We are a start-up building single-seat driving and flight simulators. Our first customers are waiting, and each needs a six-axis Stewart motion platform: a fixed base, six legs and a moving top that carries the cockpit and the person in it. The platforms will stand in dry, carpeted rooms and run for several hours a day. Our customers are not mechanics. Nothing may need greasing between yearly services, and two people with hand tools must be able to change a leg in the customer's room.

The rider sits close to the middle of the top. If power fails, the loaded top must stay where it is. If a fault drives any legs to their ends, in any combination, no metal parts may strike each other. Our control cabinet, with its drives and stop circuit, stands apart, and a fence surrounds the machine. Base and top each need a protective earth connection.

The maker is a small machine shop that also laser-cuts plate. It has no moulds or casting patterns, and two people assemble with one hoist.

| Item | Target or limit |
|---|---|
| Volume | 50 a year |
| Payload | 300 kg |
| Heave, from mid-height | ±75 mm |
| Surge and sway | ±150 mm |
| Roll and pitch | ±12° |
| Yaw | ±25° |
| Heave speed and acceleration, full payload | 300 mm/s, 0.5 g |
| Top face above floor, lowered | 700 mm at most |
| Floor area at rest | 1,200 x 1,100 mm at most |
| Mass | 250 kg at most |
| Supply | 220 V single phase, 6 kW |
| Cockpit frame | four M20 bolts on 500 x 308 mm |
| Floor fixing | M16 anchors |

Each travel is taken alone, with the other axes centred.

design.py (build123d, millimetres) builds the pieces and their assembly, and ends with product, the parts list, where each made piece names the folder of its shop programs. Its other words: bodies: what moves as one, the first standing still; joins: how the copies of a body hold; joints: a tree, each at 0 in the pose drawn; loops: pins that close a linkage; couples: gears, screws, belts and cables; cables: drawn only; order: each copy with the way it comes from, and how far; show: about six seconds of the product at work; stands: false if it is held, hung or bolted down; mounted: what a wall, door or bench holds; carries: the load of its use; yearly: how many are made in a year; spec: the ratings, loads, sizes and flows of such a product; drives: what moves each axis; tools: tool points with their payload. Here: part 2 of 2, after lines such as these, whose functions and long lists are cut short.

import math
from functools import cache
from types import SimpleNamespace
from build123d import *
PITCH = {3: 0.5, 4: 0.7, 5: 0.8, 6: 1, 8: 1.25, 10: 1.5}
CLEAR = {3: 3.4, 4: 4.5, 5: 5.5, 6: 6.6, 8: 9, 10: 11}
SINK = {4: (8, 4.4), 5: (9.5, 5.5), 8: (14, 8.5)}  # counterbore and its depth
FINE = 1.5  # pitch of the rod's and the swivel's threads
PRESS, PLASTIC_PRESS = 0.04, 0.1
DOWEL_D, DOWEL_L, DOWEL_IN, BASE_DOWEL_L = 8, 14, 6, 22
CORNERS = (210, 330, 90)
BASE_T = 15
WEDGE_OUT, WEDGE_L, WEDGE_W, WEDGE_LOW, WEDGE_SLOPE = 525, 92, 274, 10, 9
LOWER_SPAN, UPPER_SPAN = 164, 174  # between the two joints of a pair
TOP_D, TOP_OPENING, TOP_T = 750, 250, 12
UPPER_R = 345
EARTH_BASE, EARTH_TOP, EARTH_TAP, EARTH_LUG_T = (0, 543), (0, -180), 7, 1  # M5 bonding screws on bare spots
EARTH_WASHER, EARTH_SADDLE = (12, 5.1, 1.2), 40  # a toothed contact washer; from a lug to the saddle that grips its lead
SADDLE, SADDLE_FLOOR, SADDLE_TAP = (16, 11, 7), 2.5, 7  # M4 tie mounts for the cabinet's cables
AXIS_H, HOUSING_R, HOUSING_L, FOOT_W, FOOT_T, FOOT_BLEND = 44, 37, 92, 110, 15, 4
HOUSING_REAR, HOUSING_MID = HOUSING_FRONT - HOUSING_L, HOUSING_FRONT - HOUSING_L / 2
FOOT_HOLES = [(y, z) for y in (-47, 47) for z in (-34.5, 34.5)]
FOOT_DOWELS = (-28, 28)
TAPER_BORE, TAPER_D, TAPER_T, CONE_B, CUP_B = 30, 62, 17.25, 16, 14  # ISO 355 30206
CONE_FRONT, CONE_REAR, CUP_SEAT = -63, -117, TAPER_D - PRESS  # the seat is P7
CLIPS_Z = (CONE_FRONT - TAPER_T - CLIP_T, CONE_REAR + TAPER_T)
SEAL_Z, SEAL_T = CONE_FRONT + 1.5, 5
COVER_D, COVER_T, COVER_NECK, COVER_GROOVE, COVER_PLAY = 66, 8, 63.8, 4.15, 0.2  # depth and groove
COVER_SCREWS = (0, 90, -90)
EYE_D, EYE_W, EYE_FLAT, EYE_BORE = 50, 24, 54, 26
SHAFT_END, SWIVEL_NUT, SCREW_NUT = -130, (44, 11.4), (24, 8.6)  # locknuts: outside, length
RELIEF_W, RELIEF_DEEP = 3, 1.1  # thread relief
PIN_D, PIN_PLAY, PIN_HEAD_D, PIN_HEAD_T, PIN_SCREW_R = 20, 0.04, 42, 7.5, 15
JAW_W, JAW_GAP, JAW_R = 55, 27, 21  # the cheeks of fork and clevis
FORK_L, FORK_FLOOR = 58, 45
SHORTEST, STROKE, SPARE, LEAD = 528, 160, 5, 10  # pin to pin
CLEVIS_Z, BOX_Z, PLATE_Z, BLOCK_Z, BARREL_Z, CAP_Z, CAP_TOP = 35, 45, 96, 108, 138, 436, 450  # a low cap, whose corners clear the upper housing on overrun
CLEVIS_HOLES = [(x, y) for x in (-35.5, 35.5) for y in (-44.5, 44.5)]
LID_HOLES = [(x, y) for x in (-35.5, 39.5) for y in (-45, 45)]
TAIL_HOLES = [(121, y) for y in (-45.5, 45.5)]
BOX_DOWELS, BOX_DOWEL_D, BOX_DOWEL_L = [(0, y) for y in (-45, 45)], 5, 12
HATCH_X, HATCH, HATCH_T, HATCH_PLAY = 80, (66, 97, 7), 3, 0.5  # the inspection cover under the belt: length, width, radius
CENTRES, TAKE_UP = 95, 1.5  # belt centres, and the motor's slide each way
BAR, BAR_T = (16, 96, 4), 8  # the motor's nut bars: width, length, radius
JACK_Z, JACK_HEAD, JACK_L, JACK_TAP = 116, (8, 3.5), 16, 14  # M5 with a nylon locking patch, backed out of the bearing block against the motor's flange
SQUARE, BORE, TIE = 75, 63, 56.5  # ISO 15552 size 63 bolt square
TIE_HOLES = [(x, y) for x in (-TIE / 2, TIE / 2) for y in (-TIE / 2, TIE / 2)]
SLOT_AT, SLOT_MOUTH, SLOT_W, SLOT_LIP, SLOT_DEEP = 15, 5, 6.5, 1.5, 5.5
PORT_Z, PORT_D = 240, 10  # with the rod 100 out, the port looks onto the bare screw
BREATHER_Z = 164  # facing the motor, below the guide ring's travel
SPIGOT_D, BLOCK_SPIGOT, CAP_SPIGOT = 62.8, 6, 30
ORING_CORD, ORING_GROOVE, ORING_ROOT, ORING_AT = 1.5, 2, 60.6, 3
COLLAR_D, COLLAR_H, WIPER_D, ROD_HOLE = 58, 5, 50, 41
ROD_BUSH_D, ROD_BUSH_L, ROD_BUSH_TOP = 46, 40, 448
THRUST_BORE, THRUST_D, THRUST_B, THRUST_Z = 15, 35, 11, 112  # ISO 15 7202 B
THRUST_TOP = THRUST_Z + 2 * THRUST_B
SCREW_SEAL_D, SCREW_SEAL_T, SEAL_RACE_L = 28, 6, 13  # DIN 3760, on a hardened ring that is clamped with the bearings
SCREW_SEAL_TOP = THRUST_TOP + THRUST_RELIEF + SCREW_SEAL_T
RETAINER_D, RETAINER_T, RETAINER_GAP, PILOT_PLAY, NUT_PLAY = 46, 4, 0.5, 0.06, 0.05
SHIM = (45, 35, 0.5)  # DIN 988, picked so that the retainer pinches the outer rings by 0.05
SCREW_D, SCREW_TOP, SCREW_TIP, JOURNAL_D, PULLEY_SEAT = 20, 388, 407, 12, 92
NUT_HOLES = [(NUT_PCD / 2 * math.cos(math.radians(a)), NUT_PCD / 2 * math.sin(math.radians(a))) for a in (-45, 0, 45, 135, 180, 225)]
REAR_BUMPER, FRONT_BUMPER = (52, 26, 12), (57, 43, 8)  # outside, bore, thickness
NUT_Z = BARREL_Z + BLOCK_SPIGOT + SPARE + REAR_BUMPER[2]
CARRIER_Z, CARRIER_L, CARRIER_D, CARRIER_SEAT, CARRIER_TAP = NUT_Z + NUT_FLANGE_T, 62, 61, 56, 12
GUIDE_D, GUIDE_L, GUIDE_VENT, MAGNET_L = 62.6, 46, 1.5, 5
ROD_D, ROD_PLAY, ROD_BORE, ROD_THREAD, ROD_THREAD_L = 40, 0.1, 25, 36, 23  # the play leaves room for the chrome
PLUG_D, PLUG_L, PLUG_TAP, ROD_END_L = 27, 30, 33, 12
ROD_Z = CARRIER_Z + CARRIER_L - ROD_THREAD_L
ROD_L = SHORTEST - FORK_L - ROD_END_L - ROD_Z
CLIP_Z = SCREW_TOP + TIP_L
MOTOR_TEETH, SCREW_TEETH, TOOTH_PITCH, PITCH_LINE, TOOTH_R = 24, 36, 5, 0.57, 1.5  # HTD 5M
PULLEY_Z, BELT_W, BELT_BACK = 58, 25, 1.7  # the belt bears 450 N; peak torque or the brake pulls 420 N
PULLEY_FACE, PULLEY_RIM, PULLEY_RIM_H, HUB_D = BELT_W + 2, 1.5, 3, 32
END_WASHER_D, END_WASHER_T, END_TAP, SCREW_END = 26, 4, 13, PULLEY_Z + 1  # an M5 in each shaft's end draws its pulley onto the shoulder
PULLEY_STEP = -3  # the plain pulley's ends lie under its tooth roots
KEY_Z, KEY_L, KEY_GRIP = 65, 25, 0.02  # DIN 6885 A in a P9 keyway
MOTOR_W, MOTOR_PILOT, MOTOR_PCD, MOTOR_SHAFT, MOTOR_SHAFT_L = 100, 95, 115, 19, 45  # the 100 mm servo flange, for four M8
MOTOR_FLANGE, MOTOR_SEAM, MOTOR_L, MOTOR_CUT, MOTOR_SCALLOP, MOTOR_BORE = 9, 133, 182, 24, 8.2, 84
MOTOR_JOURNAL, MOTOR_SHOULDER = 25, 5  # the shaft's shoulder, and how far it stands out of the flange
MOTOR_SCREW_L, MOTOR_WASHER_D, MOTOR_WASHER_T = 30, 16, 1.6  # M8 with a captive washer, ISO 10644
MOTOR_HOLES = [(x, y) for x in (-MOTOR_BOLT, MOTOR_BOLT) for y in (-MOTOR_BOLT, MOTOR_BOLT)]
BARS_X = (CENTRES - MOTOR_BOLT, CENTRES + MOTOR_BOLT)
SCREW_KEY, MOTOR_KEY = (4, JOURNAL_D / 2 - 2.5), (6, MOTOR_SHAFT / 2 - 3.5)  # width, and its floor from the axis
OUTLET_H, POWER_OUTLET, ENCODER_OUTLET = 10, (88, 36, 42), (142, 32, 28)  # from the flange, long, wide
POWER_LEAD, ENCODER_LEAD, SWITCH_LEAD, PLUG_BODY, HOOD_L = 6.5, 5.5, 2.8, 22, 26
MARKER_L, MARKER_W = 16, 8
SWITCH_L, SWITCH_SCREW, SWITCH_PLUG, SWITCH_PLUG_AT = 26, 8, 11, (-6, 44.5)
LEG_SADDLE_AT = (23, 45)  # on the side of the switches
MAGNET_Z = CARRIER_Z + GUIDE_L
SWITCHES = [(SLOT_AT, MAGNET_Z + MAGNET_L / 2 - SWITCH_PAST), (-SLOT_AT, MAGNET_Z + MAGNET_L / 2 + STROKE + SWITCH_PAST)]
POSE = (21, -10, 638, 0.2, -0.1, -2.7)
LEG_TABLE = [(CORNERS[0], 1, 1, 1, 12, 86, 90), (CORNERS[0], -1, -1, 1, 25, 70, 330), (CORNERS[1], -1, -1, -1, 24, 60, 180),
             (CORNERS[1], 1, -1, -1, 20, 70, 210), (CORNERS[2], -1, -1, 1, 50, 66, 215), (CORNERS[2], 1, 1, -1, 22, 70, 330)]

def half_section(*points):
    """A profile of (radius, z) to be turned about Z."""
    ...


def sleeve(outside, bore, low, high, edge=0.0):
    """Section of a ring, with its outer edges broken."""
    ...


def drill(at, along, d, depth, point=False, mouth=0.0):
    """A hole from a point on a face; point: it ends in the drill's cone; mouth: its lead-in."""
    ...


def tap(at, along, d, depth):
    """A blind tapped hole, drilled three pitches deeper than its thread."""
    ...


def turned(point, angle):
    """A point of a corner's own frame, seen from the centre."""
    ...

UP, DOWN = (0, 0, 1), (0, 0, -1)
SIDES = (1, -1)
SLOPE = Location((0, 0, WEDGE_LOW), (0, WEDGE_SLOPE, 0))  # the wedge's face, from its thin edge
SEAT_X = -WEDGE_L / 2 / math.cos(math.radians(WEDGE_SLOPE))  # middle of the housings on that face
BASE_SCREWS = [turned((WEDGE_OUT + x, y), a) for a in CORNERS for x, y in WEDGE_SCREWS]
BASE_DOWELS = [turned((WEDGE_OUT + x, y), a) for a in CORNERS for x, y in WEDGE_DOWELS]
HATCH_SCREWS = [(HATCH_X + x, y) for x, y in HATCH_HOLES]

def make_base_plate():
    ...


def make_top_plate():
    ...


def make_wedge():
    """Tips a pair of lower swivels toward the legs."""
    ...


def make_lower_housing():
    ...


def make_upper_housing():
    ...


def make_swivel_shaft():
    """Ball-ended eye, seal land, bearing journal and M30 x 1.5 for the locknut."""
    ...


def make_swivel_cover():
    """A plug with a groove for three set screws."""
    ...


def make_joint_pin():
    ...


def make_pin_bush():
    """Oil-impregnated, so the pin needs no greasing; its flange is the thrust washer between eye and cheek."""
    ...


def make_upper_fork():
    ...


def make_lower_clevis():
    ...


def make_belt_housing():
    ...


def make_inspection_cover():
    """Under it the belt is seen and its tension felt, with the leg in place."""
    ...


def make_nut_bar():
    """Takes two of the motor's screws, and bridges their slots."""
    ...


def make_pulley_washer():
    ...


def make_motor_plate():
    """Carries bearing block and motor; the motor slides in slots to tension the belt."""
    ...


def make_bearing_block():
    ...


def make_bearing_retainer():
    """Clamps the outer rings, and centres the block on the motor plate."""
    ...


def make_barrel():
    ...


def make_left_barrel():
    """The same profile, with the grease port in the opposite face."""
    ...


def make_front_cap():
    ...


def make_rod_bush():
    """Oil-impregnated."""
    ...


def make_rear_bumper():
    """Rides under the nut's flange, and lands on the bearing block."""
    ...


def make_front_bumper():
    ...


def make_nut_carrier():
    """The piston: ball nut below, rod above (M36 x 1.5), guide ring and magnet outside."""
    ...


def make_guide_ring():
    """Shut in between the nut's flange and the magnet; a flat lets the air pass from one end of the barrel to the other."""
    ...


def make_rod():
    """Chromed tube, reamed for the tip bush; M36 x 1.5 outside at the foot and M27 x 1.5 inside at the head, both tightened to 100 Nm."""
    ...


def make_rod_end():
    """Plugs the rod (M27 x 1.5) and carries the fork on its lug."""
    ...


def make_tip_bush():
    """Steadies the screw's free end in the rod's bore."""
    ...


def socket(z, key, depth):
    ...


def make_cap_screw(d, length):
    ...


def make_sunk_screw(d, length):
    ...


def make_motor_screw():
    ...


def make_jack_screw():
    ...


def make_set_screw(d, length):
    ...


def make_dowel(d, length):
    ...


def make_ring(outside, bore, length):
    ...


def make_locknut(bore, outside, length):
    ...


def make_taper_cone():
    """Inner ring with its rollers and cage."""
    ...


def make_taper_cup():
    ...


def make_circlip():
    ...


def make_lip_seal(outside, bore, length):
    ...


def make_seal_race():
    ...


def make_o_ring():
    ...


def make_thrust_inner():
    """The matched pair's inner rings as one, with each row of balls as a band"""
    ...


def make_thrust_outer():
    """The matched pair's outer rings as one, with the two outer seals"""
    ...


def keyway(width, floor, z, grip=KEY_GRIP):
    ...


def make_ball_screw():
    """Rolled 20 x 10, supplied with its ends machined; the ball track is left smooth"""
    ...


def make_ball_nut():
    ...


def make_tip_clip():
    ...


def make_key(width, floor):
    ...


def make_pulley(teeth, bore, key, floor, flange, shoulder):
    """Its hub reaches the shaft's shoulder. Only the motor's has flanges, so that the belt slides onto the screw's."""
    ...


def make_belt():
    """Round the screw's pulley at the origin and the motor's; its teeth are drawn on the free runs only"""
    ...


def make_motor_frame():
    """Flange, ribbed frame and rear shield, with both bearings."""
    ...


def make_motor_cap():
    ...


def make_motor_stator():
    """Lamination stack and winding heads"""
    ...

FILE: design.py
def make_motor_rotor():
    """Shaft, journals and magnets"""
    r, j = MOTOR_SHAFT / 2, MOTOR_JOURNAL / 2
    with BuildPart() as rotor:
        revolve(half_section((0, -MOTOR_SHAFT_L), (r - 1, -MOTOR_SHAFT_L), (r, 1 - MOTOR_SHAFT_L), (r, -MOTOR_SHOULDER), (j, -MOTOR_SHOULDER),
                             (j, 16.1), (15, 16.1), (15, 32), (23, 32), (23, 103), (13, 103), (13, MOTOR_SEAM - 14.1), (10, MOTOR_SEAM - 14.1),
                             (10, MOTOR_SEAM + 24), (4, MOTOR_SEAM + 24), (4, MOTOR_SEAM + 38), (0, MOTOR_SEAM + 38)), Axis.Z)
        extrude(keyway(*MOTOR_KEY, KEY_Z - BLOCK_Z), r, mode=Mode.SUBTRACT)
        tap((0, 0, -MOTOR_SHAFT_L), UP, 5, END_TAP)
    return rotor.part


def make_motor_brake():
    """Spring-applied: pressure plate, friction disc and coil"""
    with BuildPart() as brake:
        revolve(half_section((10.5, 0), (38, 0), (38, 4), (30, 4), (30, 8), (38, 8), (38, 26), (10.5, 26)), Axis.Z)
    return brake.part


def make_motor_encoder():
    """Absolute, on the rotor's tail"""
    with BuildPart() as encoder:
        revolve(half_section((4.2, 0), (24, 0), (24, 3), (20, 3), (20, 17), (0, 17), (0, 13), (4.2, 13)), Axis.Z)
    return encoder.part


def make_grease_plug():
    with BuildPart() as plug:
        revolve(half_section((0, -5), (PORT_D / 2, -5), (PORT_D / 2, 0), (8, 0), (8, 2), (7, 3), (0, 3)), Axis.Z)
        socket(3, 5, 4)
    return plug.part


def make_breather():
    with BuildPart() as breather:
        with BuildSketch():
            RegularPolygon(5.5, 6, major_radius=False)
        extrude(amount=4)
        revolve(sleeve(8, 0, -5, 0), Axis.Z)
        drill((0, 0, -5), UP, 4, 7)
    return breather.part


def make_limit_switch():
    """Drops into a sensor slot, where its own screw turns a catch under the lips; the catch is drawn turned and full length"""
    with BuildPart() as switch:
        Box(SLOT_DEEP - SLOT_LIP, SLOT_W - 0.1, SWITCH_L, align=(Align.MIN, Align.CENTER, Align.CENTER))
        Box(SLOT_DEEP - 0.2, SLOT_MOUTH - 0.2, SWITCH_L, align=(Align.MIN, Align.CENTER, Align.CENTER))
        drill((0, 0, SWITCH_SCREW), (1, 0, 0), 3, SLOT_DEEP)  # M3
    return switch.part


@cache
def make_plug(width, depth, columns, rows):
    """A keyed plug with its latch; the lead enters at z = 0."""
    with BuildPart() as plug:
        Box(width, depth, PLUG_BODY, align=(Align.CENTER, Align.CENTER, Align.MIN))
        with Locations((0, depth / 2, PLUG_BODY / 2)):
            Box(4, 5, 14)
        with Locations((0, 0, PLUG_BODY)):
            with GridLocations(4.6, 4.6, columns, rows):
                Box(3.6, 3.6, 16, mode=Mode.SUBTRACT)
    return plug.part


def make_plug_hood():
    """The encoder plug's strain relief."""
    with BuildPart() as hood:
        Cylinder(5.5, HOOD_L, align=(Align.CENTER, Align.CENTER, Align.MIN))
        with Locations((0, 0, HOOD_L)):
            Box(18, 18, HOOD_L - 10, align=(Align.CENTER, Align.CENTER, Align.MAX))
        chamfer(hood.edges().filter_by(GeomType.LINE).filter_by_position(Axis.Z, 9.9, 10.1), 3)
        drill((0, 0, 0), UP, ENCODER_LEAD, 10)
    return hood.part


def make_cable_tie():
    with BuildPart() as tie:
        revolve(sleeve(18.4, 16, -2, 2), Axis.Z)
        with Locations((10.5, 0, 0)):
            Box(4, 6, 5)
    return tie.part


def make_earth_lug():
    """A crimp ring terminal; its 6 mm2 lead comes from the cabinet."""
    with BuildPart() as lug:
        with BuildSketch():
            Circle(5)
            Rectangle(12, 4, align=(Align.MIN, Align.CENTER))
            Circle(5.3 / 2, mode=Mode.SUBTRACT)
        extrude(amount=EARTH_LUG_T)
        with BuildSketch(Plane.YZ.offset(9)):
            with Locations((0, 3)):
                Circle(2.8)
                Circle(1.8, mode=Mode.SUBTRACT)
        extrude(amount=7)
    return lug.part


def make_saddle():
    """A cable is tied down on its two bridges."""
    with BuildPart() as saddle:
        Box(*SADDLE, align=(Align.CENTER, Align.CENTER, Align.MIN))
        with Locations((0, 0, SADDLE_FLOOR)):
            Box(SADDLE[0] / 2, SADDLE[1], SADDLE[2], align=(Align.CENTER, Align.CENTER, Align.MIN), mode=Mode.SUBTRACT)
            Box(SADDLE[0], SADDLE[1] / 2, SADDLE_FLOOR, align=(Align.CENTER, Align.CENTER, Align.MIN), mode=Mode.SUBTRACT)
        drill((0, 0, 0), UP, CLEAR[4], SADDLE_FLOOR)
    return saddle.part


def make_lead_marker():
    with BuildPart() as marker:
        revolve(sleeve(POWER_LEAD + 1, POWER_LEAD, -MARKER_W / 2, MARKER_W / 2), Axis.Z)
        with Locations((POWER_LEAD / 2 + 0.1, 0, 0)):
            Box(MARKER_L, 0.6, MARKER_W, align=(Align.MIN, Align.CENTER, Align.CENTER))
    return marker.part


# ================================================================ where everything stands
def frame(origin, x, z):
    return Plane(origin, x_dir=x, z_dir=z).location


def way(place, direction=UP):
    return (place * Pos(*direction)).position - place.position


def point(place, *at):
    return (place * Pos(*at)).position


def top_place(x, y, z, roll, pitch, yaw):
    return Pos(x, y, z) * Rot(Z=yaw) * Rot(Y=pitch) * Rot(X=roll) * Pos(0, 0, -TOP_T)


def wedge_place(corner):
    return Rot(Z=corner) * Pos(WEDGE_OUT, 0, BASE_T)


def lay_leg(top, corner, side, port, face, out, down, turn):
    """The frames of one leg under a given top. The pins' heads look away from the pair's other leg."""
    lower = wedge_place(corner) * SLOPE * frame((SEAT_X + HOUSING_MID, side * LOWER_SPAN / 2, AXIS_H), UP, (-1, 0, 0))
    upper = top * Rot(Z=corner + 60 * side) * frame((UPPER_R, -side * UPPER_SPAN / 2, -AXIS_H), DOWN, (1, 0, 0))
    span = upper.position - lower.position
    z = span.normalized()
    pins = [z.cross(way(seat)).normalized() for seat in (lower, upper)]
    shafts = [frame(seat.position, pin.cross(way(seat)), way(seat)) for seat, pin in zip((lower, upper), pins)]
    body = frame(lower.position, pins[0].cross(z), z)
    fork = frame(upper.position, pins[1].cross(z), z)
    outward = Rot(Z=90 + 90 * side)
    inward = Vector(way(body, (1, 0, 0)).X, way(body, (1, 0, 0)).Y).normalized()
    tie = Location(point(body, 160, 0, 200) + inward * out - Vector(0, 0, down), (0, 0, turn))
    return SimpleNamespace(port=port, face=face, seats=(lower, upper), shafts=shafts, jaws=(body * outward, fork * outward), body=body, tie=tie,
                           motor=body * Pos(CENTRES, 0, BLOCK_Z), out=span.length - SHORTEST, rod=body * Pos(0, 0, span.length - SHORTEST))


TOP = top_place(*POSE)
LEGS = [lay_leg(TOP, *row) for row in LEG_TABLE]
WEDGES = [wedge_place(a) for a in CORNERS]
SEATS, SHAFTS, JAWS = ([getattr(leg, what)[end] for end in (0, 1) for leg in LEGS] for what in ("seats", "shafts", "jaws"))  # six lower, six upper
FLIP, TO_X, TO_Y = Rot(X=180), Rot(Y=90), Rot(X=-90)
TAPERS = (Pos(0, 0, CONE_FRONT) * FLIP, Pos(0, 0, CONE_REAR))
POWER_PLUG, ENCODER_PLUG = frame((14, 5, 20), (0, 1, 0), (0.7, 0, 0.7)), frame((6, -14, 20), (1, 0, 0), (0, -0.7, 0.7))  # from the tie
MARKER = frame((-15.7, 3.4, -23), (0.5, 0.7, -0.5), (-1, 0, -1))


def switch_plug(leg):
    """On its adhesive foot on the motor plate, beside the bearing block."""
    x, y = SWITCH_PLUG_AT
    return leg.body * frame((x, leg.face * y, BLOCK_Z + SWITCH_PLUG / 2), (0, -1, 0), (-1, 0, 0))


def switch_places(leg):
    return [leg.body * Pos(x, leg.face * (SQUARE / 2 - SLOT_DEEP), z) * Rot(Z=90 * leg.face) for x, z in SWITCHES]


EARTHS = (Pos(*EARTH_BASE, BASE_T), TOP * Pos(*EARTH_TOP) * FLIP)
SADDLES = [*[leg.body * Pos(LEG_SADDLE_AT[0], leg.face * LEG_SADDLE_AT[1], BLOCK_Z) for leg in LEGS],
           *[at * Pos(EARTH_SADDLE, 0, 0) for at in EARTHS]]


if __name__ == "__main__":
    base_plate, top_plate, wedge, sunk_screw = make_base_plate(), make_top_plate(), make_wedge(), make_sunk_screw(10, 25)
    lower_housing, upper_housing, left_barrel, earth_lug = make_lower_housing(), make_upper_housing(), make_left_barrel(), make_earth_lug()
    shaft, cover, pin, pin_bush = make_swivel_shaft(), make_swivel_cover(), make_joint_pin(), make_pin_bush()
    cone, cup, circlip = make_taper_cone(), make_taper_cup(), make_circlip()
    clevis, fork, belt_housing, motor_plate = make_lower_clevis(), make_upper_fork(), make_belt_housing(), make_motor_plate()
    block, retainer, barrel, front_cap, rod_bush = make_bearing_block(), make_bearing_retainer(), make_barrel(), make_front_cap(), make_rod_bush()
    rear_bumper, front_bumper, carrier, guide_ring = make_rear_bumper(), make_front_bumper(), make_nut_carrier(), make_guide_ring()
    rod, rod_end, tip_bush, tip_clip = make_rod(), make_rod_end(), make_tip_bush(), make_tip_clip()
    ball_screw, ball_nut, thrust_inner, thrust_outer = make_ball_screw(), make_ball_nut(), make_thrust_inner(), make_thrust_outer()
    motor_frame, motor_cap, stator, rotor = make_motor_frame(), make_motor_cap(), make_motor_stator(), make_motor_rotor()
    brake, encoder, nut_bar, belt, o_ring = make_motor_brake(), make_motor_encoder(), make_nut_bar(), make_belt(), make_o_ring()
    grease_plug, breather, switch, cable_tie = make_grease_plug(), make_breather(), make_limit_switch(), make_cable_tie()
    dowel, plug_hood, marker, motor_screw = make_dowel(DOWEL_D, DOWEL_L), make_plug_hood(), make_lead_marker(), make_motor_screw()
    hatch, pulley_washer, jack_screw, saddle = make_inspection_cover(), make_pulley_washer(), make_jack_screw(), make_saddle()
    assembly = Compound(children=[
        Location() * base_plate,  # Base plate-1
        TOP * top_plate,  # Top plate-1
        *[at * earth_lug for at in EARTHS],  # Earth lug
        *[at * Pos(0, 0, EARTH_LUG_T) * make_ring(*EARTH_WASHER) for at in EARTHS],  # Earth washer
        *[at * Pos(0, 0, EARTH_LUG_T + EARTH_WASHER[2]) * make_cap_screw(5, 8) for at in EARTHS],  # Earth screw
        *[at * saddle for at in SADDLES],  # Cable saddle
        *[at * Pos(0, 0, SADDLE_FLOOR) * make_cap_screw(4, 8) for at in SADDLES],  # Saddle screw
        *[at * wedge for at in WEDGES],  # Wedge
        *[Pos(p) * make_dowel(DOWEL_D, BASE_DOWEL_L) for p in BASE_DOWELS],  # Wedge dowel
        *[Pos(p) * FLIP * sunk_screw for p in BASE_SCREWS],  # Wedge screw
        *[leg.seats[0] * lower_housing for leg in LEGS],  # Lower housing
        *[leg.seats[1] * upper_housing for leg in LEGS],  # Upper housing
        *[at * Pos(-AXIS_H - DOWEL_IN, y, HOUSING_MID) * TO_X * dowel for at in SEATS for y in FOOT_DOWELS],  # Housing dowel
        *[at * Pos(FOOT_T - AXIS_H - SINK[8][1], y, HOUSING_MID + z) * TO_X * make_cap_screw(8, 16) for at in SEATS for y, z in FOOT_HOLES],  # Housing screw
        *[at * Pos(0, 0, z) * circlip for at in SEATS for z in CLIPS_Z],  # Circlip
        *[at * place * cup for at in SEATS for place in TAPERS],  # Swivel bearing cup
        *[at * place * cone for at in SHAFTS for place in TAPERS],  # Swivel bearing cone
        *[at * Pos(0, 0, SEAL_Z) * make_lip_seal(TAPER_D, EYE_D, SEAL_T) for at in SEATS],  # Swivel seal
        *[at * shaft for at in SHAFTS],  # Swivel shaft
        *[at * Pos(0, 0, CONE_REAR - SWIVEL_NUT[1]) * make_locknut(TAPER_BORE, *SWIVEL_NUT) for at in SHAFTS],  # Swivel locknut
        *[at * Pos(0, 0, HOUSING_REAR) * cover for at in SEATS],  # Swivel cover
        *[at * Rot(Z=a) * Pos(COVER_NECK / 2 + 5, 0, HOUSING_REAR + COVER_T / 2) * TO_X * make_set_screw(4, 5) for at in SEATS for a in COVER_SCREWS],  # Cover screw
        *[at * Rot(X=-90 * s) * Pos(0, 0, EYE_W / 2) * pin_bush for at in SHAFTS for s in SIDES],  # Pin bush
        *[at * TO_Y * Pos(0, 0, JAW_W / 2) * pin for at in JAWS],  # Joint pin
        *[at * TO_Y * Pos(s * PIN_SCREW_R, 0, JAW_W / 2 + PIN_HEAD_T - SINK[4][1]) * make_cap_screw(4, 12) for at in JAWS for s in SIDES],  # Pin screw
        *[leg.jaws[0] * clevis for leg in LEGS],  # Lower clevis
        *[leg.body * Pos(x, y, CLEVIS_Z) * FLIP * make_cap_screw(6, 25) for leg in LEGS for x, y in CLEVIS_HOLES],  # Clevis screw
        *[leg.body * belt_housing for leg in LEGS],  # Belt housing
        *[leg.body * Pos(HATCH_X, 0, BOX_Z) * hatch for leg in LEGS],  # Inspection cover
        *[leg.body * Pos(x, y, BOX_Z) * FLIP * make_sunk_screw(3, 10) for leg in LEGS for x, y in HATCH_SCREWS],  # Inspection screw
        *[leg.body * Pos(x, y, PLATE_Z - BOX_DOWEL_L / 2) * make_dowel(BOX_DOWEL_D, BOX_DOWEL_L) for leg in LEGS for x, y in BOX_DOWELS],  # Plate dowel
        *[leg.body * motor_plate for leg in LEGS],  # Motor plate
        *[leg.body * Pos(x, y, BLOCK_Z - SINK[5][1]) * make_cap_screw(5, 20) for leg in LEGS for x, y in LID_HOLES],  # Plate screw
        *[leg.body * Pos(x, y, BOX_Z + SINK[5][1]) * FLIP * make_cap_screw(5, 55) for leg in LEGS for x, y in TAIL_HOLES],  # Tail screw
        *[leg.body * block for leg in LEGS],  # Bearing block
        *[leg.body * Pos(x, y, PLATE_Z) * FLIP * make_cap_screw(8, 60) for leg in LEGS for x, y in TIE_HOLES],  # Block screw
        *[leg.body * Pos(CENTRES - MOTOR_W / 2 - JACK_HEAD[1], 0, JACK_Z) * TO_X * jack_screw for leg in LEGS],  # Jack screw
        *[leg.body * Pos(0, 0, SCREW_SEAL_TOP) * FLIP * make_lip_seal(SCREW_SEAL_D + PRESS, SCREW_D, SCREW_SEAL_T) for leg in LEGS],  # Screw seal
        *[leg.body * Pos(0, 0, THRUST_TOP) * make_seal_race() for leg in LEGS],  # Seal race
        *[leg.body * Pos(0, 0, BLOCK_Z) * retainer for leg in LEGS],  # Bearing retainer
        *[leg.body * Pos(0, 0, BLOCK_Z - RETAINER_T - SHIM[2]) * make_ring(*SHIM) for leg in LEGS],  # Bearing shim
        *[leg.body * Pos(0, 0, THRUST_Z) * thrust_outer for leg in LEGS],  # Thrust bearing outer
        *[leg.body * Pos(0, 0, THRUST_Z) * thrust_inner for leg in LEGS],  # Thrust bearing inner
        *[leg.body * Pos(0, 0, THRUST_Z - SCREW_NUT[1]) * make_locknut(THRUST_BORE, *SCREW_NUT) for leg in LEGS],  # Screw locknut
        *[leg.body * ball_screw for leg in LEGS],  # Ball screw
        *[leg.body * Pos(0, 0, SCREW_TOP) * tip_bush for leg in LEGS],  # Tip bush
        *[leg.body * Pos(0, 0, CLIP_Z) * tip_clip for leg in LEGS],  # Tip clip
        *[leg.body * Pos(0, 0, KEY_Z) * make_key(*SCREW_KEY) for leg in LEGS],  # Screw key
        *[leg.body * Pos(0, 0, PULLEY_Z) * make_pulley(SCREW_TEETH, JOURNAL_D, *SCREW_KEY, PULLEY_STEP, PULLEY_SEAT) for leg in LEGS],  # Screw pulley
        *[leg.body * Pos(CENTRES, 0, KEY_Z) * make_key(*MOTOR_KEY) for leg in LEGS],  # Motor key
        *[leg.body * Pos(CENTRES, 0, PULLEY_Z) * make_pulley(MOTOR_TEETH, MOTOR_SHAFT, *MOTOR_KEY, PULLEY_RIM_H, BLOCK_Z - MOTOR_SHOULDER) for leg in LEGS],  # Motor pulley
        *[leg.body * Pos(x, 0, PULLEY_Z - END_WASHER_T) * pulley_washer for leg in LEGS for x in (0, CENTRES)],  # Pulley washer
        *[leg.body * Pos(x, 0, PULLEY_Z - END_WASHER_T) * FLIP * make_sunk_screw(5, 16) for leg in LEGS for x in (0, CENTRES)],  # Pulley screw
        *[leg.body * Pos(0, 0, PULLEY_Z + PULLEY_RIM + (PULLEY_FACE - BELT_W) / 2) * belt for leg in LEGS],  # Belt
        *[leg.motor * motor_frame for leg in LEGS],  # Motor frame
        *[leg.motor * motor_cap for leg in LEGS],  # Motor cap
        *[leg.motor * stator for leg in LEGS],  # Motor stator
        *[leg.motor * rotor for leg in LEGS],  # Motor rotor
        *[leg.motor * Pos(0, 0, MOTOR_SEAM) * brake for leg in LEGS],  # Motor brake
        *[leg.motor * Pos(0, 0, MOTOR_SEAM + 26) * encoder for leg in LEGS],  # Motor encoder
        *[leg.motor * Pos(x, y, MOTOR_FLANGE) * motor_screw for leg in LEGS for x, y in MOTOR_HOLES],  # Motor screw
        *[leg.body * Pos(x, 0, PLATE_Z - BAR_T) * nut_bar for leg in LEGS for x in BARS_X],  # Nut bar
        *[leg.body * barrel for leg in LEGS if leg.port < 0],  # Barrel
        *[leg.body * left_barrel for leg in LEGS if leg.port > 0],  # Left barrel
        *[leg.body * Pos(0, 0, z) * o_ring for leg in LEGS for z in (BARREL_Z + ORING_AT, CAP_Z - ORING_AT)],  # O-ring
        *[leg.body * Pos(0, leg.port * SQUARE / 2, PORT_Z) * Rot(X=-90 * leg.port) * grease_plug for leg in LEGS],  # Grease plug
        *[leg.body * Pos(SQUARE / 2, 0, BREATHER_Z) * TO_X * breather for leg in LEGS],  # Breather
        *[at * switch for leg in LEGS for at in switch_places(leg)],  # Limit switch
        *[at * Pos(4, 0, SWITCH_SCREW) * TO_X * make_set_screw(3, 4) for leg in LEGS for at in switch_places(leg)],  # Switch screw
        *[leg.body * front_cap for leg in LEGS],  # Front cap
        *[leg.body * Pos(x, y, CAP_TOP - SINK[8][1]) * make_cap_screw(8, 25) for leg in LEGS for x, y in TIE_HOLES],  # Cap screw
        *[leg.body * Pos(0, 0, ROD_BUSH_TOP - ROD_BUSH_L) * rod_bush for leg in LEGS],  # Rod bush
        *[leg.body * Pos(0, 0, CAP_TOP) * make_lip_seal(WIPER_D + PRESS, ROD_D - ROD_PLAY, COLLAR_H) for leg in LEGS],  # Rod wiper
        *[leg.rod * Pos(0, 0, NUT_Z - REAR_BUMPER[2]) * rear_bumper for leg in LEGS],  # Rear bumper
        *[leg.body * Pos(0, 0, CAP_Z - CAP_SPIGOT - FRONT_BUMPER[2]) * front_bumper for leg in LEGS],  # Front bumper
        *[leg.rod * Pos(0, 0, NUT_Z) * ball_nut for leg in LEGS],  # Ball nut
        *[leg.rod * Pos(x, y, NUT_Z) * FLIP * make_cap_screw(6, 20) for leg in LEGS for x, y in NUT_HOLES],  # Nut screw
        *[leg.rod * Pos(0, 0, CARRIER_Z) * carrier for leg in LEGS],  # Nut carrier
        *[leg.rod * Pos(0, 0, CARRIER_Z) * guide_ring for leg in LEGS],  # Guide ring
        *[leg.rod * Pos(0, 0, MAGNET_Z) * make_ring(CARRIER_D, CARRIER_SEAT + 0.1, MAGNET_L) for leg in LEGS],  # Switch magnet
        *[leg.rod * Pos(0, 0, ROD_Z) * rod for leg in LEGS],  # Rod
        *[leg.jaws[1] * Pos(0, 0, -FORK_L - ROD_END_L) * rod_end for leg in LEGS],  # Rod end
        *[leg.jaws[1] * fork for leg in LEGS],  # Upper fork
        *[leg.jaws[1] * Pos(0, 0, -FORK_FLOOR) * sunk_screw for leg in LEGS],  # Fork screw
        *[leg.tie * cable_tie for leg in LEGS],  # Cable tie
        *[leg.tie * MARKER * marker for leg in LEGS],  # Lead marker
        *[leg.tie * POWER_PLUG * make_plug(16, 12, 3, 2) for leg in LEGS],  # Power plug
        *[leg.tie * ENCODER_PLUG * plug_hood for leg in LEGS],  # Plug hood
        *[leg.tie * ENCODER_PLUG * Pos(0, 0, HOOD_L) * make_plug(16, 16, 3, 3) for leg in LEGS],  # Encoder plug
        *[switch_plug(leg) * make_plug(SWITCH_PLUG, SWITCH_PLUG, 2, 2) for leg in LEGS],  # Switch plug
    ])


# ================================================================ the product
def thread(male, d, pitch, start, end, at=(0, 0)):
    return {"male": male, "d": d, "pitch": pitch, "from": [*at, start], "to": [*at, end]}


def made(folder, material, finish, **more):
    return {"folder": folder, "material": material, "finish": finish, **more}


def bought(name, material, finish, grams, **more):
    return {"bought": name, "material": material, "finish": finish, "grams": grams, **more}


def black(name):
    return {"bought": name, "finish": "blackened steel"}


S235, C45, CRMO, ALUMINIUM, BRONZE, ACETAL = "mild steel S235", "steel C45", "alloy steel 42CrMo4", "aluminium 6061-T6", "sintered bronze", "acetal (POM)"
PAINT, OXIDE, ANODISED = "black paint", "blackened steel", "black anodised"
MOTOR = "AC servo motor 1 kW 220 V 3000 rpm 3.2 Nm, 100 frame, with 24 V 8 Nm brake, winding thermal protector and 17-bit absolute encoder"
SCREW = "ball screw 20x10 C5 with flanged nut DIN 69051, ends machined"
TAPER, THRUST = "tapered roller bearing 30206 30x62x17.25", "sealed angular contact ball bearing 7202 B-2RS, matched pair back to back 15x35x22"

PIECES = {
    "Base plate": made("base_plate", S235, PAINT),
    "Top plate": made("top_plate", S235, PAINT),
    "Wedge": made("wedge", S235, OXIDE),
    "Lower housing": made("lower_housing", ALUMINIUM, ANODISED),
    "Upper housing": made("upper_housing", ALUMINIUM, ANODISED),
    "Swivel shaft": made("swivel_shaft", CRMO, OXIDE),
    "Swivel cover": made("swivel_cover", ALUMINIUM, ANODISED),
    "Joint pin": made("joint_pin", CRMO, OXIDE),
    "Pin bush": made("pin_bush", BRONZE, "bronze"),
    "Lower clevis": made("lower_clevis", C45, OXIDE),
    "Upper fork": made("upper_fork", C45, OXIDE),
    "Belt housing": made("belt_housing", ALUMINIUM, ANODISED),
    "Inspection cover": made("inspection_cover", "aluminium 5052-H32", ANODISED),
    "Nut bar": made("nut_bar", C45, OXIDE),
    "Pulley washer": made("pulley_washer", C45, OXIDE),
    "Motor plate": made("motor_plate", ALUMINIUM, ANODISED),
    "Bearing block": made("bearing_block", ALUMINIUM, ANODISED),
    "Bearing retainer": made("bearing_retainer", C45, OXIDE),
    "Barrel": made("barrel", "aluminium 6063-T6", ANODISED),
    "Left barrel": made("left_barrel", "aluminium 6063-T6", ANODISED),
    "Front cap": made("front_cap", ALUMINIUM, ANODISED),
    "Rod bush": made("rod_bush", BRONZE, "bronze"),
    "Rear bumper": made("rear_bumper", "TPU", "black rubber"),
    "Front bumper": made("front_bumper", "TPU", "black rubber"),
    "Nut carrier": made("nut_carrier", ALUMINIUM, "aluminium", threads=[thread(False, ROD_THREAD, FINE, CARRIER_L, CARRIER_L - ROD_THREAD_L)]),
    "Guide ring": made("guide_ring", ACETAL, "white plastic"),
    "Tip bush": made("tip_bush", ACETAL, "white plastic"),
    "Rod": made("rod", C45, "chrome", threads=[thread(True, ROD_THREAD, FINE, 0, ROD_THREAD_L - RELIEF_W), thread(False, PLUG_D, FINE, ROD_L, ROD_L - PLUG_TAP)]),
    "Rod end": made("rod_end", C45, "chrome", threads=[thread(True, PLUG_D, FINE, -PLUG_L, -RELIEF_W)]),
    "Motor frame": bought(MOTOR, "aluminium", PAINT, 950),
    "Motor cap": bought(MOTOR, "aluminium", PAINT, 200),
    "Motor stator": bought(MOTOR, "steel", "copper", 1500),
    "Motor rotor": bought(MOTOR, "steel", "steel", 850, threads=[thread(False, 5, PITCH[5], -MOTOR_SHAFT_L, END_TAP - MOTOR_SHAFT_L)]),
    "Motor brake": bought(MOTOR, "steel", "zinc steel", 550),
    "Motor encoder": bought(MOTOR, "PBT-GF30", "green plastic", 50),
    "Ball screw": bought(SCREW, "steel", "steel", 680, threads=[thread(True, THRUST_BORE, 1, PULLEY_SEAT, THRUST_Z + 1), thread(False, 5, PITCH[5], SCREW_END, SCREW_END + END_TAP)]),
    "Ball nut": bought(SCREW, "steel", "steel", 330),
    "Swivel bearing cup": bought(TAPER, "steel", "steel", 80),
    "Swivel bearing cone": bought(TAPER, "steel", "steel", 130),
    "Thrust bearing outer": bought(THRUST, "steel", "steel", 44),
    "Thrust bearing inner": bought(THRUST, "steel", "steel", 46),
    "Swivel locknut": bought("self-locking slotted nut M30x1.5", "steel", "zinc steel", 55, threads=[thread(False, TAPER_BORE, FINE, 0, SWIVEL_NUT[1])]),
    "Screw locknut": bought("self-locking slotted nut M15x1", "steel", "zinc steel", 16, threads=[thread(False, THRUST_BORE, 1, 0, SCREW_NUT[1])]),
    "Bearing shim": bought("shim ring DIN 988 35x45x0.5", "steel", "steel", 2),
    "Circlip": bought("internal circlip DIN 472 62x2", "spring steel", OXIDE, 11, flexible=True),
    "Swivel seal": bought("shaft seal 50x62x5 NBR", "rubber NBR", "black rubber", 9),

    "Screw seal": bought("shaft seal 20x28x6 NBR", "rubber NBR", "black rubber", 3),
    "Seal race": bought("hardened and ground inner ring IR 15x20x13", "steel", "steel", 14),
    "Rod wiper": bought("rod wiper seal 40x50x5, polyurethane in a press-in case", "TPU", "black rubber", 5),
    "Screw pulley": bought("timing pulley HTD 36-5M-25, no flanges, bore 12 with keyway", "steel", OXIDE, 520),
    "Motor pulley": bought("timing pulley HTD 24-5M-25, two flanges, bore 19 with keyway", "aluminium", "aluminium", 80),
    "Belt": bought("timing belt HTD 340-5M-25", "rubber CR", "black rubber", 33),
    "Screw key": bought("parallel key DIN 6885 A 4x4x25", "steel", "steel", 3),
    "Motor key": bought("parallel key DIN 6885 A 6x6x25", "steel", "steel", 7),
    "Switch magnet": bought("bonded ring magnet 61x56x5", "ferrite", "dark grey plastic", 9),
    "Limit switch": bought("drop-in magnetic T-slot limit switch 24 V 0.1 A, normally closed", "PA6", "black plastic", 6,
                           threads=[{"male": False, "d": 3, "pitch": 0.5, "from": [SLOT_DEEP, 0, SWITCH_SCREW], "to": [0, 0, SWITCH_SCREW]}]),
    "Grease plug": bought("low-head screw plug M10x1x5 with sealing face", "steel", OXIDE, 6, threads=[thread(True, PORT_D, 1, 0, -5)]),
    "Breather": bought("sintered breather M8x1", "brass", "brass", 4, threads=[thread(True, 8, 1, 0, -5)]),
    "Power plug": bought("keyed cable plug 6-pole 600 V 15 A", "PA6", "white plastic", 6),
    "Encoder plug": bought("keyed cable plug 9-pole with hood", "PA6", "white plastic", 6),
    "Plug hood": bought("keyed cable plug 9-pole with hood", "PA6", "black plastic", 5),
    "Switch plug": bought("keyed cable plug 4-pole with adhesive foot", "PA6", "black plastic", 4),
    "Cable tie": bought("cable tie 4 mm", "PA6", "white plastic", 1),
    "Lead marker": bought("flag cable marker for 6.5 mm lead", "PVC", "yellow plastic", 1),
    "Earth lug": bought("ring terminal M5 for 6 mm2", "copper", "zinc steel", 2),
    "Earth washer": bought("toothed contact washer NF E 25-511 M5", "spring steel", "zinc steel", 1),
    "Cable saddle": bought("screw-on saddle for cable ties to 5 mm, M4", "PA6", "black plastic", 1),
    "Motor screw": bought("socket head screw M8x30 8.8 with captive washer", "steel", OXIDE, 19, threads=[thread(True, 8, PITCH[8], 0, MOTOR_WASHER_T - MOTOR_SCREW_L)]),
    "Saddle screw": black("ISO4762 M4x8"),
    "Earth screw": {"bought": "ISO4762 M5x8"},
    "O-ring": {"bought": "ORING 60x1.5"},
    "Tip clip": {"bought": "DIN6799 9"},
    "Wedge dowel": {"bought": "ISO2338 8x22"},
    "Housing dowel": {"bought": "ISO2338 8x14"},
    "Plate dowel": {"bought": "ISO2338 5x12"},
    "Wedge screw": black("ISO10642 M10x25"),
    "Fork screw": black("ISO10642 M10x25"),
    "Switch screw": {"bought": "ISO4026 M3x4"},
    "Housing screw": black("ISO4762 M8x16"),
    "Cover screw": {"bought": "ISO4026 M4x5"},
    "Pin screw": black("ISO4762 M4x12"),
    "Clevis screw": black("ISO4762 M6x25"),
    "Plate screw": black("ISO4762 M5x20"),
    "Tail screw": black("ISO4762 M5x55"),
    "Block screw": black("ISO4762 M8x60"),
    "Cap screw": black("ISO4762 M8x25"),
    "Nut screw": black("ISO4762 M6x20"),
    "Jack screw": black("ISO4017 M5x16"),
    "Pulley screw": black("ISO10642 M5x16"),
    "Inspection screw": black("ISO10642 M3x10"),
}

EACH = {"Housing dowel": 2, "Housing screw": 4, "Circlip": 2, "Swivel bearing cup": 2, "Swivel bearing cone": 2, "Cover screw": 3, "Pin bush": 2,
        "Pin screw": 2, "Clevis screw": 4, "Plate dowel": 2, "Plate screw": 4, "Tail screw": 2, "Block screw": 4, "Inspection screw": 2,
        "Pulley screw": 2, "Pulley washer": 2, "Motor screw": 4, "Nut bar": 2, "O-ring": 2, "Limit switch": 2, "Switch screw": 2,
        "Cap screw": 4, "Nut screw": 6, "Wedge dowel": 2, "Wedge screw": 4}  # copies in one leg, swivel or wedge


def of(i, *names):
    """All copies of these pieces in leg, swivel or wedge i."""
    return [f"{name}-{i * EACH.get(name, 1) + k + 1}" for name in names for k in range(EACH.get(name, 1))]


def one(i, name, k=0):
    return of(i, name)[k]


def housing_of(j):
    return f"{'Upper' if j >= len(LEGS) else 'Lower'} housing-{j % len(LEGS) + 1}"


def barrel_of(i):
    return f"{'Left barrel' if LEGS[i].port > 0 else 'Barrel'}-{sum(leg.port == LEGS[i].port for leg in LEGS[:i + 1])}"


def put(copies, place, direction, travel):
    return {"put": [copies] if isinstance(copies, str) else copies, "from": way(place, direction), "travel": travel}


SEAT_PIECES = ("Housing dowel", "Housing screw", "Circlip", "Swivel bearing cup", "Swivel seal", "Swivel cover", "Cover screw")
SHAFT_PIECES = ("Swivel shaft", "Swivel bearing cone", "Swivel locknut", "Pin bush")
MOTOR_PIECES = ("Motor frame", "Motor cap", "Motor stator", "Motor brake", "Motor encoder")
EARTH_PIECES, SADDLE_PIECES, END_PIECES = ("Earth lug", "Earth washer", "Earth screw"), ("Cable saddle", "Saddle screw"), ("Pulley washer", "Pulley screw")
BARREL_PIECES = ("Lower clevis", "Clevis screw", "Joint pin", "Pin screw", "Belt housing", "Breather", "Plate dowel", "Motor plate", "Plate screw",
                 "Tail screw", "Bearing block", "Block screw", "Bearing retainer", "Bearing shim", "Thrust bearing outer", "Belt", *MOTOR_PIECES,
                 "Motor screw", "Nut bar", "Jack screw", "Screw seal", "Inspection cover", "Inspection screw", "O-ring", "Grease plug",
                 "Limit switch", "Switch screw", "Front cap", "Cap screw", "Rod bush", "Rod wiper", "Front bumper", "Cable tie", "Lead marker",
                 "Power plug", "Encoder plug", "Plug hood", "Switch plug", *SADDLE_PIECES)
SCREW_PIECES = ("Ball screw", "Seal race", "Thrust bearing inner", "Screw locknut", "Tip bush", "Tip clip", "Screw key", "Screw pulley")
ROD_PIECES = ("Rod", "Rod end", "Upper fork", "Fork screw", "Ball nut", "Nut screw", "Nut carrier", "Guide ring", "Switch magnet", "Rear bumper")
SIX = range(len(LEGS))

BODIES = {"base": ["Base plate-1"],
          "top": ["Top plate-1", *of(1, *EARTH_PIECES), *of(len(LEGS) + 1, *SADDLE_PIECES), *[c for i in SIX for c in (housing_of(i + 6), *of(i + 6, *SEAT_PIECES))]]}
JOINTS, LOOPS, COUPLES, DRIVES, JOINS = [], [], [], [], []
RATED_NM, PEAK_NM, MOTOR_RPM, EFFICIENCY = 3.2, 7.96, 3000, 0.85
FEED = LEAD * MOTOR_TEETH / SCREW_TEETH  # of the rod, for one turn of the motor
THRUST_PER_NM = 2 * math.pi * EFFICIENCY * 1000 / FEED
for i, leg in enumerate(LEGS):
    n = i + 1
    BODIES |= {f"lower eye {n}": of(i, *SHAFT_PIECES), f"cylinder {n}": [barrel_of(i), *of(i, *BARREL_PIECES)],
               f"screw {n}": [*of(i, *SCREW_PIECES), *[one(i, name) for name in END_PIECES]],
               f"rotor {n}": [*of(i, "Motor rotor", "Motor key", "Motor pulley"), *[one(i, name, 1) for name in END_PIECES]],
               f"rod {n}": [*of(i, *ROD_PIECES), *of(i + 6, "Joint pin", "Pin screw")], f"upper eye {n}": of(i + 6, *SHAFT_PIECES)}
    low, high = (seat.position for seat in leg.seats)
    hinge = lambda name, on, moves, at, axis, **more: {"name": f"{name} {n}", "type": "hinge", "on": on, "moves": moves, "at": at, "axis": axis, **more}
    # With any of the legs squeezing their bumpers, a lower pin reaches 101.3 degrees from its shaft and an upper one 49.2; they are free to 103.2 and 47.7.
    JOINTS += [
        hinge("lower swivel", "base", f"lower eye {n}", low, way(leg.seats[0])),
        hinge("lower pin", f"lower eye {n}", f"cylinder {n}", low, way(leg.body, (0, 1, 0))),
        {"name": f"leg {n}", "type": "turn-slide", "on": f"cylinder {n}", "moves": f"rod {n}", "at": point(leg.body, 0, 0, CAP_Z), "axis": way(leg.body),
         "range": [-leg.out, STROKE - leg.out]},
        hinge("upper pin", f"rod {n}", f"upper eye {n}", high, way(leg.shafts[1], (0, 1, 0))),
        hinge("screw", f"cylinder {n}", f"screw {n}", point(leg.body, 0, 0, THRUST_Z), way(leg.body)),
        hinge("motor", f"cylinder {n}", f"rotor {n}", leg.motor.position, way(leg.body))]
    if i:
        LOOPS += [{"between": [f"upper eye {n}", "top"], "at": point(leg.seats[1] * place, 0, 0, CONE_B / 2), "axis": way(leg.seats[1])} for place in TAPERS]  # one at each bearing
    else:
        JOINTS.append(hinge("upper swivel", f"upper eye {n}", "top", high, way(leg.seats[1])))
    # The screw follows the slide alone; the rod's twist adds 0.03 mm a degree, which the controller takes off
    COUPLES += [{"follows": f"screw {n}", "drive": f"leg {n}.slide", "ratio": -360 / LEAD, "between": of(i, "Ball screw", "Ball nut"), "unit": True},
                {"follows": f"motor {n}", "drive": f"screw {n}", "between": of(i, "Motor pulley", "Screw pulley"), "belt": one(i, "Belt")}]
    DRIVES.append({"joint": f"leg {n}.slide", "by": of(i, "Motor frame", "Motor rotor"), "rated": int(RATED_NM * THRUST_PER_NM), "peak": int(PEAK_NM * THRUST_PER_NM),
                   "speed": int(MOTOR_RPM / 60 * FEED), "brake": True})
    JOINS += [[c, one(i, host), how] for name, host, how in (
        ("Plate dowel", "Belt housing", "press"), ("Rod bush", "Front cap", "press"), ("Rod wiper", "Front cap", "press"),
        ("Screw seal", "Bearing block", "press"), ("Rear bumper", "Ball nut", "glue"),
        ("Front bumper", "Front cap", "glue"), ("Guide ring", "Nut carrier", "press"),
        ("Tip bush", "Ball screw", "press"), ("Tip clip", "Ball screw", "snap"), ("Screw key", "Ball screw", "press"),
        ("Motor key", "Motor rotor", "press"), ("Switch plug", "Motor plate", "glue")) for c in of(i, name)]
for j in range(len(SEATS)):
    JOINS += [[c, housing_of(j), how] for name, how in (("Circlip", "snap"), ("Swivel bearing cup", "press"), ("Swivel seal", "press")) for c in of(j, name)]
    JOINS += [[c, one(j, "Swivel shaft"), "press"] for c in of(j, "Pin bush")]
    JOINS += [[c, "Top plate-1" if j >= 6 else one(j // 2, "Wedge"), "press"] for c in of(j, "Housing dowel")]
JOINS += [[c, "Base plate-1", "press"] for k in range(len(WEDGES)) for c in of(k, "Wedge dowel")]


def swivel_steps(j):
    seat, shaft = SEATS[j], SHAFTS[j]
    return {"group": f"swivel {j + 1}", "steps": [
        {"put": [housing_of(j)]},
        *[put(one(j, "Circlip", k), seat, end, 60) for k, end in enumerate((UP, DOWN))],
        *[put([one(j, "Swivel bearing cup", k), one(j, "Swivel bearing cone", k)], seat, end, 60) for k, end in enumerate((UP, DOWN))],
        put(of(j, "Swivel seal"), seat, UP, 20), put(of(j, "Swivel shaft"), seat, UP, 90),
        *[put(one(j, "Pin bush", k), shaft, (0, s, 0), 40) for k, s in enumerate(SIDES)],
        put(of(j, "Swivel locknut"), seat, DOWN, 40), put(of(j, "Swivel cover"), seat, DOWN, 20),
        *[put(one(j, "Cover screw", k), seat, turned((1, 0), a), 15) for k, a in enumerate(COVER_SCREWS)]]}


def saddle_steps(k):
    return [put(of(k, name), SADDLES[k], UP, 20) for name in SADDLE_PIECES]


def leg_steps(i):
    n, at, face = i + 1, LEGS[i].body, (0, LEGS[i].face, 0)
    add_ = lambda names, direction, travel: put(of(i, *names.split(", ")), at, direction, travel)
    return [
        {"group": f"piston {n}", "steps": [{"put": of(i, "Nut carrier")}, add_("Switch magnet", DOWN, 60), add_("Guide ring", DOWN, 60)]},
        {"group": f"spindle {n}", "steps": [
            {"put": of(i, "Ball screw", "Ball nut")}, put(f"@piston {n}", at, UP, 270), add_("Nut screw", DOWN, 30), add_("Rear bumper", DOWN, 150),
            add_("Tip bush", UP, 30), add_("Tip clip", (-1, 0, 0), 20),
            add_("Rod", UP, 240), add_("Rod end", UP, 45)]},  # by the flats of nut and rod, then by the rod's and the lug
        {"group": f"cap {n}", "steps": [
            {"put": of(i, "Front cap")}, add_("Rod bush", DOWN, 60), add_("Rod wiper", UP, 20), put(one(i, "O-ring", 1), at, DOWN, 50),
            add_("Front bumper", DOWN, 20)]},
        {"group": f"motor {n}", "steps": [{"put": of(i, *MOTOR_PIECES, "Motor rotor")}, add_("Motor key", (1, 0, 0), 60)]},
        {"group": f"belt {n}", "steps": [{"put": of(i, "Motor pulley")}, {"put": of(i, "Belt"), "in_place": "wound"}]},
        {"group": f"belt case {n}", "steps": [
            {"put": of(i, "Belt housing")}, add_("Plate dowel", UP, 20), add_("Lower clevis", DOWN, 20), add_("Clevis screw", DOWN, 40)]},
        {"group": f"leg {n}", "steps": [
            {"put": of(i, "Bearing block")}, add_("Jack screw", (1, 0, 0), 30), add_("Screw seal", DOWN, 40),
            add_("Thrust bearing outer, Thrust bearing inner", DOWN, 40), add_("Seal race", UP, 20),
            put(one(i, "O-ring"), at, UP, 20), put(f"@spindle {n}", at, UP, 100),
            add_("Screw locknut", DOWN, 60), add_("Bearing retainer", DOWN, 60), add_("Bearing shim", DOWN, 60), put(barrel_of(i), at, UP, 380),
            add_("Motor plate", DOWN, 60), add_("Block screw", DOWN, 80), *saddle_steps(i),
            add_("Limit switch", UP, 290), add_("Switch screw", face, 20),
            add_("Switch plug", face, 30), add_("Grease plug", (0, LEGS[i].port, 0), 20), add_("Breather", (1, 0, 0), 20),
            put(f"@cap {n}", at, UP, 120), add_("Cap screw", UP, 40), add_("Upper fork", UP, 30), add_("Fork screw", UP, 100),
            add_("Screw key", (1, 0, 0), 20), add_("Screw pulley", DOWN, 40), *[put(one(i, name), at, DOWN, 20) for name in END_PIECES],
            put(f"@motor {n}", at, UP, 60), add_("Nut bar", DOWN, 40),
            add_("Motor screw", UP, 200),  # tightened once the jack screw has tensioned the belt
            put(f"@belt {n}", at, DOWN, 50), *[put(one(i, name, 1), at, DOWN, 20) for name in END_PIECES],
            put(f"@belt case {n}", at, DOWN, 60), add_("Plate screw", UP, 40), add_("Tail screw", DOWN, 70),
            add_("Inspection cover", DOWN, 20), add_("Inspection screw", DOWN, 20),
            add_("Power plug, Encoder plug, Plug hood, Lead marker", (1, 0, 0), 60), {"put": of(i, "Cable tie"), "in_place": "tied"}]}]


def pin_steps(j):
    return [put(of(j, "Joint pin"), JAWS[j], (0, 1, 0), 60), put(of(j, "Pin screw"), JAWS[j], (0, 1, 0), 20)]


def earth_steps(k):
    return [*[put(of(k, name), EARTHS[k], UP, 20) for name in EARTH_PIECES], *saddle_steps(len(LEGS) + k)]


def seat_steps(j):
    return [put(copies, SEATS[j], (1, 0, 0), travel) for copies, travel in ((of(j, "Housing dowel"), 20), (f"@swivel {j + 1}", 60), (of(j, "Housing screw"), 80))]


# The swivels are screwed to top and wedges on the bench. Then the top hangs in a hoist, and the legs are pinned on one by one and hang from it.
# For that each upper shaft is turned until its pin lies level, and the pin's head passes 23 under the plate.
# Each wedge slides into its two clevises along the shafts. The base, on trestles, takes the wedges one at a time: dowels and screws go in from below.
ORDER = [
    *[swivel_steps(j) for j in range(len(SEATS))], *[step for i in SIX for step in leg_steps(i)],
    *[{"group": f"corner {k + 1}", "steps": [{"put": of(k, "Wedge")}, *seat_steps(2 * k), *seat_steps(2 * k + 1)]} for k in range(len(WEDGES))],
    {"group": "top", "steps": [{"put": ["Top plate-1"]}, *earth_steps(1), *[step for i in SIX for step in seat_steps(i + 6)]]},
    {"group": "base", "steps": [{"put": ["Base plate-1"]}, *earth_steps(0)]},
    {"put": ["@top"]},
    *[step for i in SIX for step in (put(f"@leg {i + 1}", LEGS[i].body, DOWN, 60), *pin_steps(i + 6))],
    *[step for k in range(len(WEDGES)) for step in (put(f"@corner {k + 1}", SEATS[2 * k], DOWN, 80), *pin_steps(2 * k), *pin_steps(2 * k + 1))],
    put("@base", Location(), DOWN, 40),
    *[put(of(k, name), at, DOWN, 30) for k, at in enumerate(WEDGES) for name in ("Wedge dowel", "Wedge screw")]]


def cables_of(i):
    leg, body = LEGS[i], f"cylinder {i + 1}"
    spot = lambda place, at, heading: [body, point(place, *at), way(place, heading).normalized()]
    x = MOTOR_W / 2 + OUTLET_H / 2
    leads = []
    for d, start, heading, markers, plug, u, v, wide, deep in ((POWER_LEAD, POWER_OUTLET[0], DOWN, [MARKER], POWER_PLUG, 3.4, 3.4, 28, 74),
                                                               (ENCODER_LEAD, ENCODER_OUTLET[0], (1, 0, -1), [], ENCODER_PLUG, 3.2, -3.2, 20, 58)):
        leads.append({"d": d, "finish": "black rubber", "through": [
            spot(leg.motor, (x, 0, start), heading), spot(leg.tie, (-u, v, 0), DOWN), *[spot(leg.tie * at, (0, 0, 0), UP) for at in markers],
            spot(leg.tie, (-wide, v, wide - deep), DOWN), spot(leg.tie, (0, v, -deep), (1, 0, 0)),
            spot(leg.tie, (wide, v, wide - deep), UP), spot(leg.tie, (u, v, 0), UP), spot(leg.tie * plug, (0, 0, 0), UP)]})
    slot, (end, lane), s = SQUARE / 2 - SLOT_DEEP / 2, SWITCH_PLUG_AT, leg.face
    for (x, z), aside in zip(SWITCHES, (1.5, -1.5)):
        leads.append({"d": SWITCH_LEAD, "finish": "black rubber", "through": [
            spot(leg.body, (x, s * slot, z - SWITCH_L / 2), DOWN), spot(leg.body, (x, s * slot, BARREL_Z + 44), DOWN),
            spot(leg.body, (x, s * (slot + 5), BARREL_Z + 24), DOWN), spot(leg.body, (end + 13, s * (lane + aside), BLOCK_Z + SWITCH_PLUG / 2 + 13), DOWN),
            spot(switch_plug(leg), (-s * aside, 0, 0), UP)]})
    return leads


def strokes(x, y, z, roll, pitch, yaw):
    """What the six legs must do for a pose of the top."""
    top = top_place(x, y, z, roll, pitch, yaw)
    return {f"leg {i + 1}.slide": round(lay_leg(top, *row).out - LEGS[i].out, 1) for i, row in enumerate(LEG_TABLE)}


MID = 711  # height of the top at half stroke
SHOW = [(0, 0, MID + 80, 0, 0, 0), (0, -70, MID + 5, 13, 0, 0), (-70, 0, MID - 3, 0, 13, 0), (0, 0, MID, 0, 0, 22), POSE]

product = {
    "name": "Six-axis Stewart motion platform",
    "yearly": 50,
    "pieces": PIECES,
    "bodies": BODIES,
    "joins": JOINS,
    "joints": JOINTS,
    "loops": LOOPS,
    "couples": COUPLES,
    "drives": DRIVES,
    "tools": [{"on": "Top plate-1", "at": point(TOP, 0, 0, TOP_T), "payload_kg": 300}],
    # The cabinet (six servo drives, motion controller, 24 V supply, stop relay) stands apart; its cables meet the plugs of each leg.
    # The motion controller must be set to cap the total draw at 6 kW, by slowing the motion.
    # Rails: 220 V single phase, 49 A at rated load without that cap: 16 mm2, a 63 A breaker of curve D that rides through the peaks, two 63 A contactors and a slow 16 A fuse for each drive;
    # 24 V DC, 6 A, fused, for brakes and switches; 5 V, 0.3 A, from each drive.
    # Motor n: drive n, U V W and earth, 4 x 0.75 mm2 in the power lead, 5 A rated and 14 A peak. Brake n: its relay output, 24 V 0.8 A, a pair in the same lead.
    # Encoder n: 5 V and serial data, by the encoder lead to drive n. The winding's thermal protector: two more cores of that lead; it trips the drive.
    # Limit switches: two normally closed contacts, by the switch plug to drive n's travel inputs. Base and top: an earth lead each, from the cabinet to their lugs.
    # The cabinet's cables are tied to the saddle on each leg, and the earth leads to those by their lugs, so that no plug or crimp takes their pull.
    # The cabinet's stop button opens both channels of the stop relay: the contactors drop, all six drives lose torque and the brakes close.
    # Top, legs and joints pinch by their nature: the platform runs behind a fence whose gate is in the stop circuit.
    "cables": [cable for i in SIX for cable in cables_of(i)],
    "order": ORDER,
    "show": [{"move": strokes(*pose), "seconds": 1} for pose in SHOW],
    "carries": [{"on": ["Top plate-1"], "newtons": 2950}],
    "stands": False,
    "mounted": ["Base plate-1"],
    "spec": {"grams": 210000, "volts": 220, "watts": 6000},
}
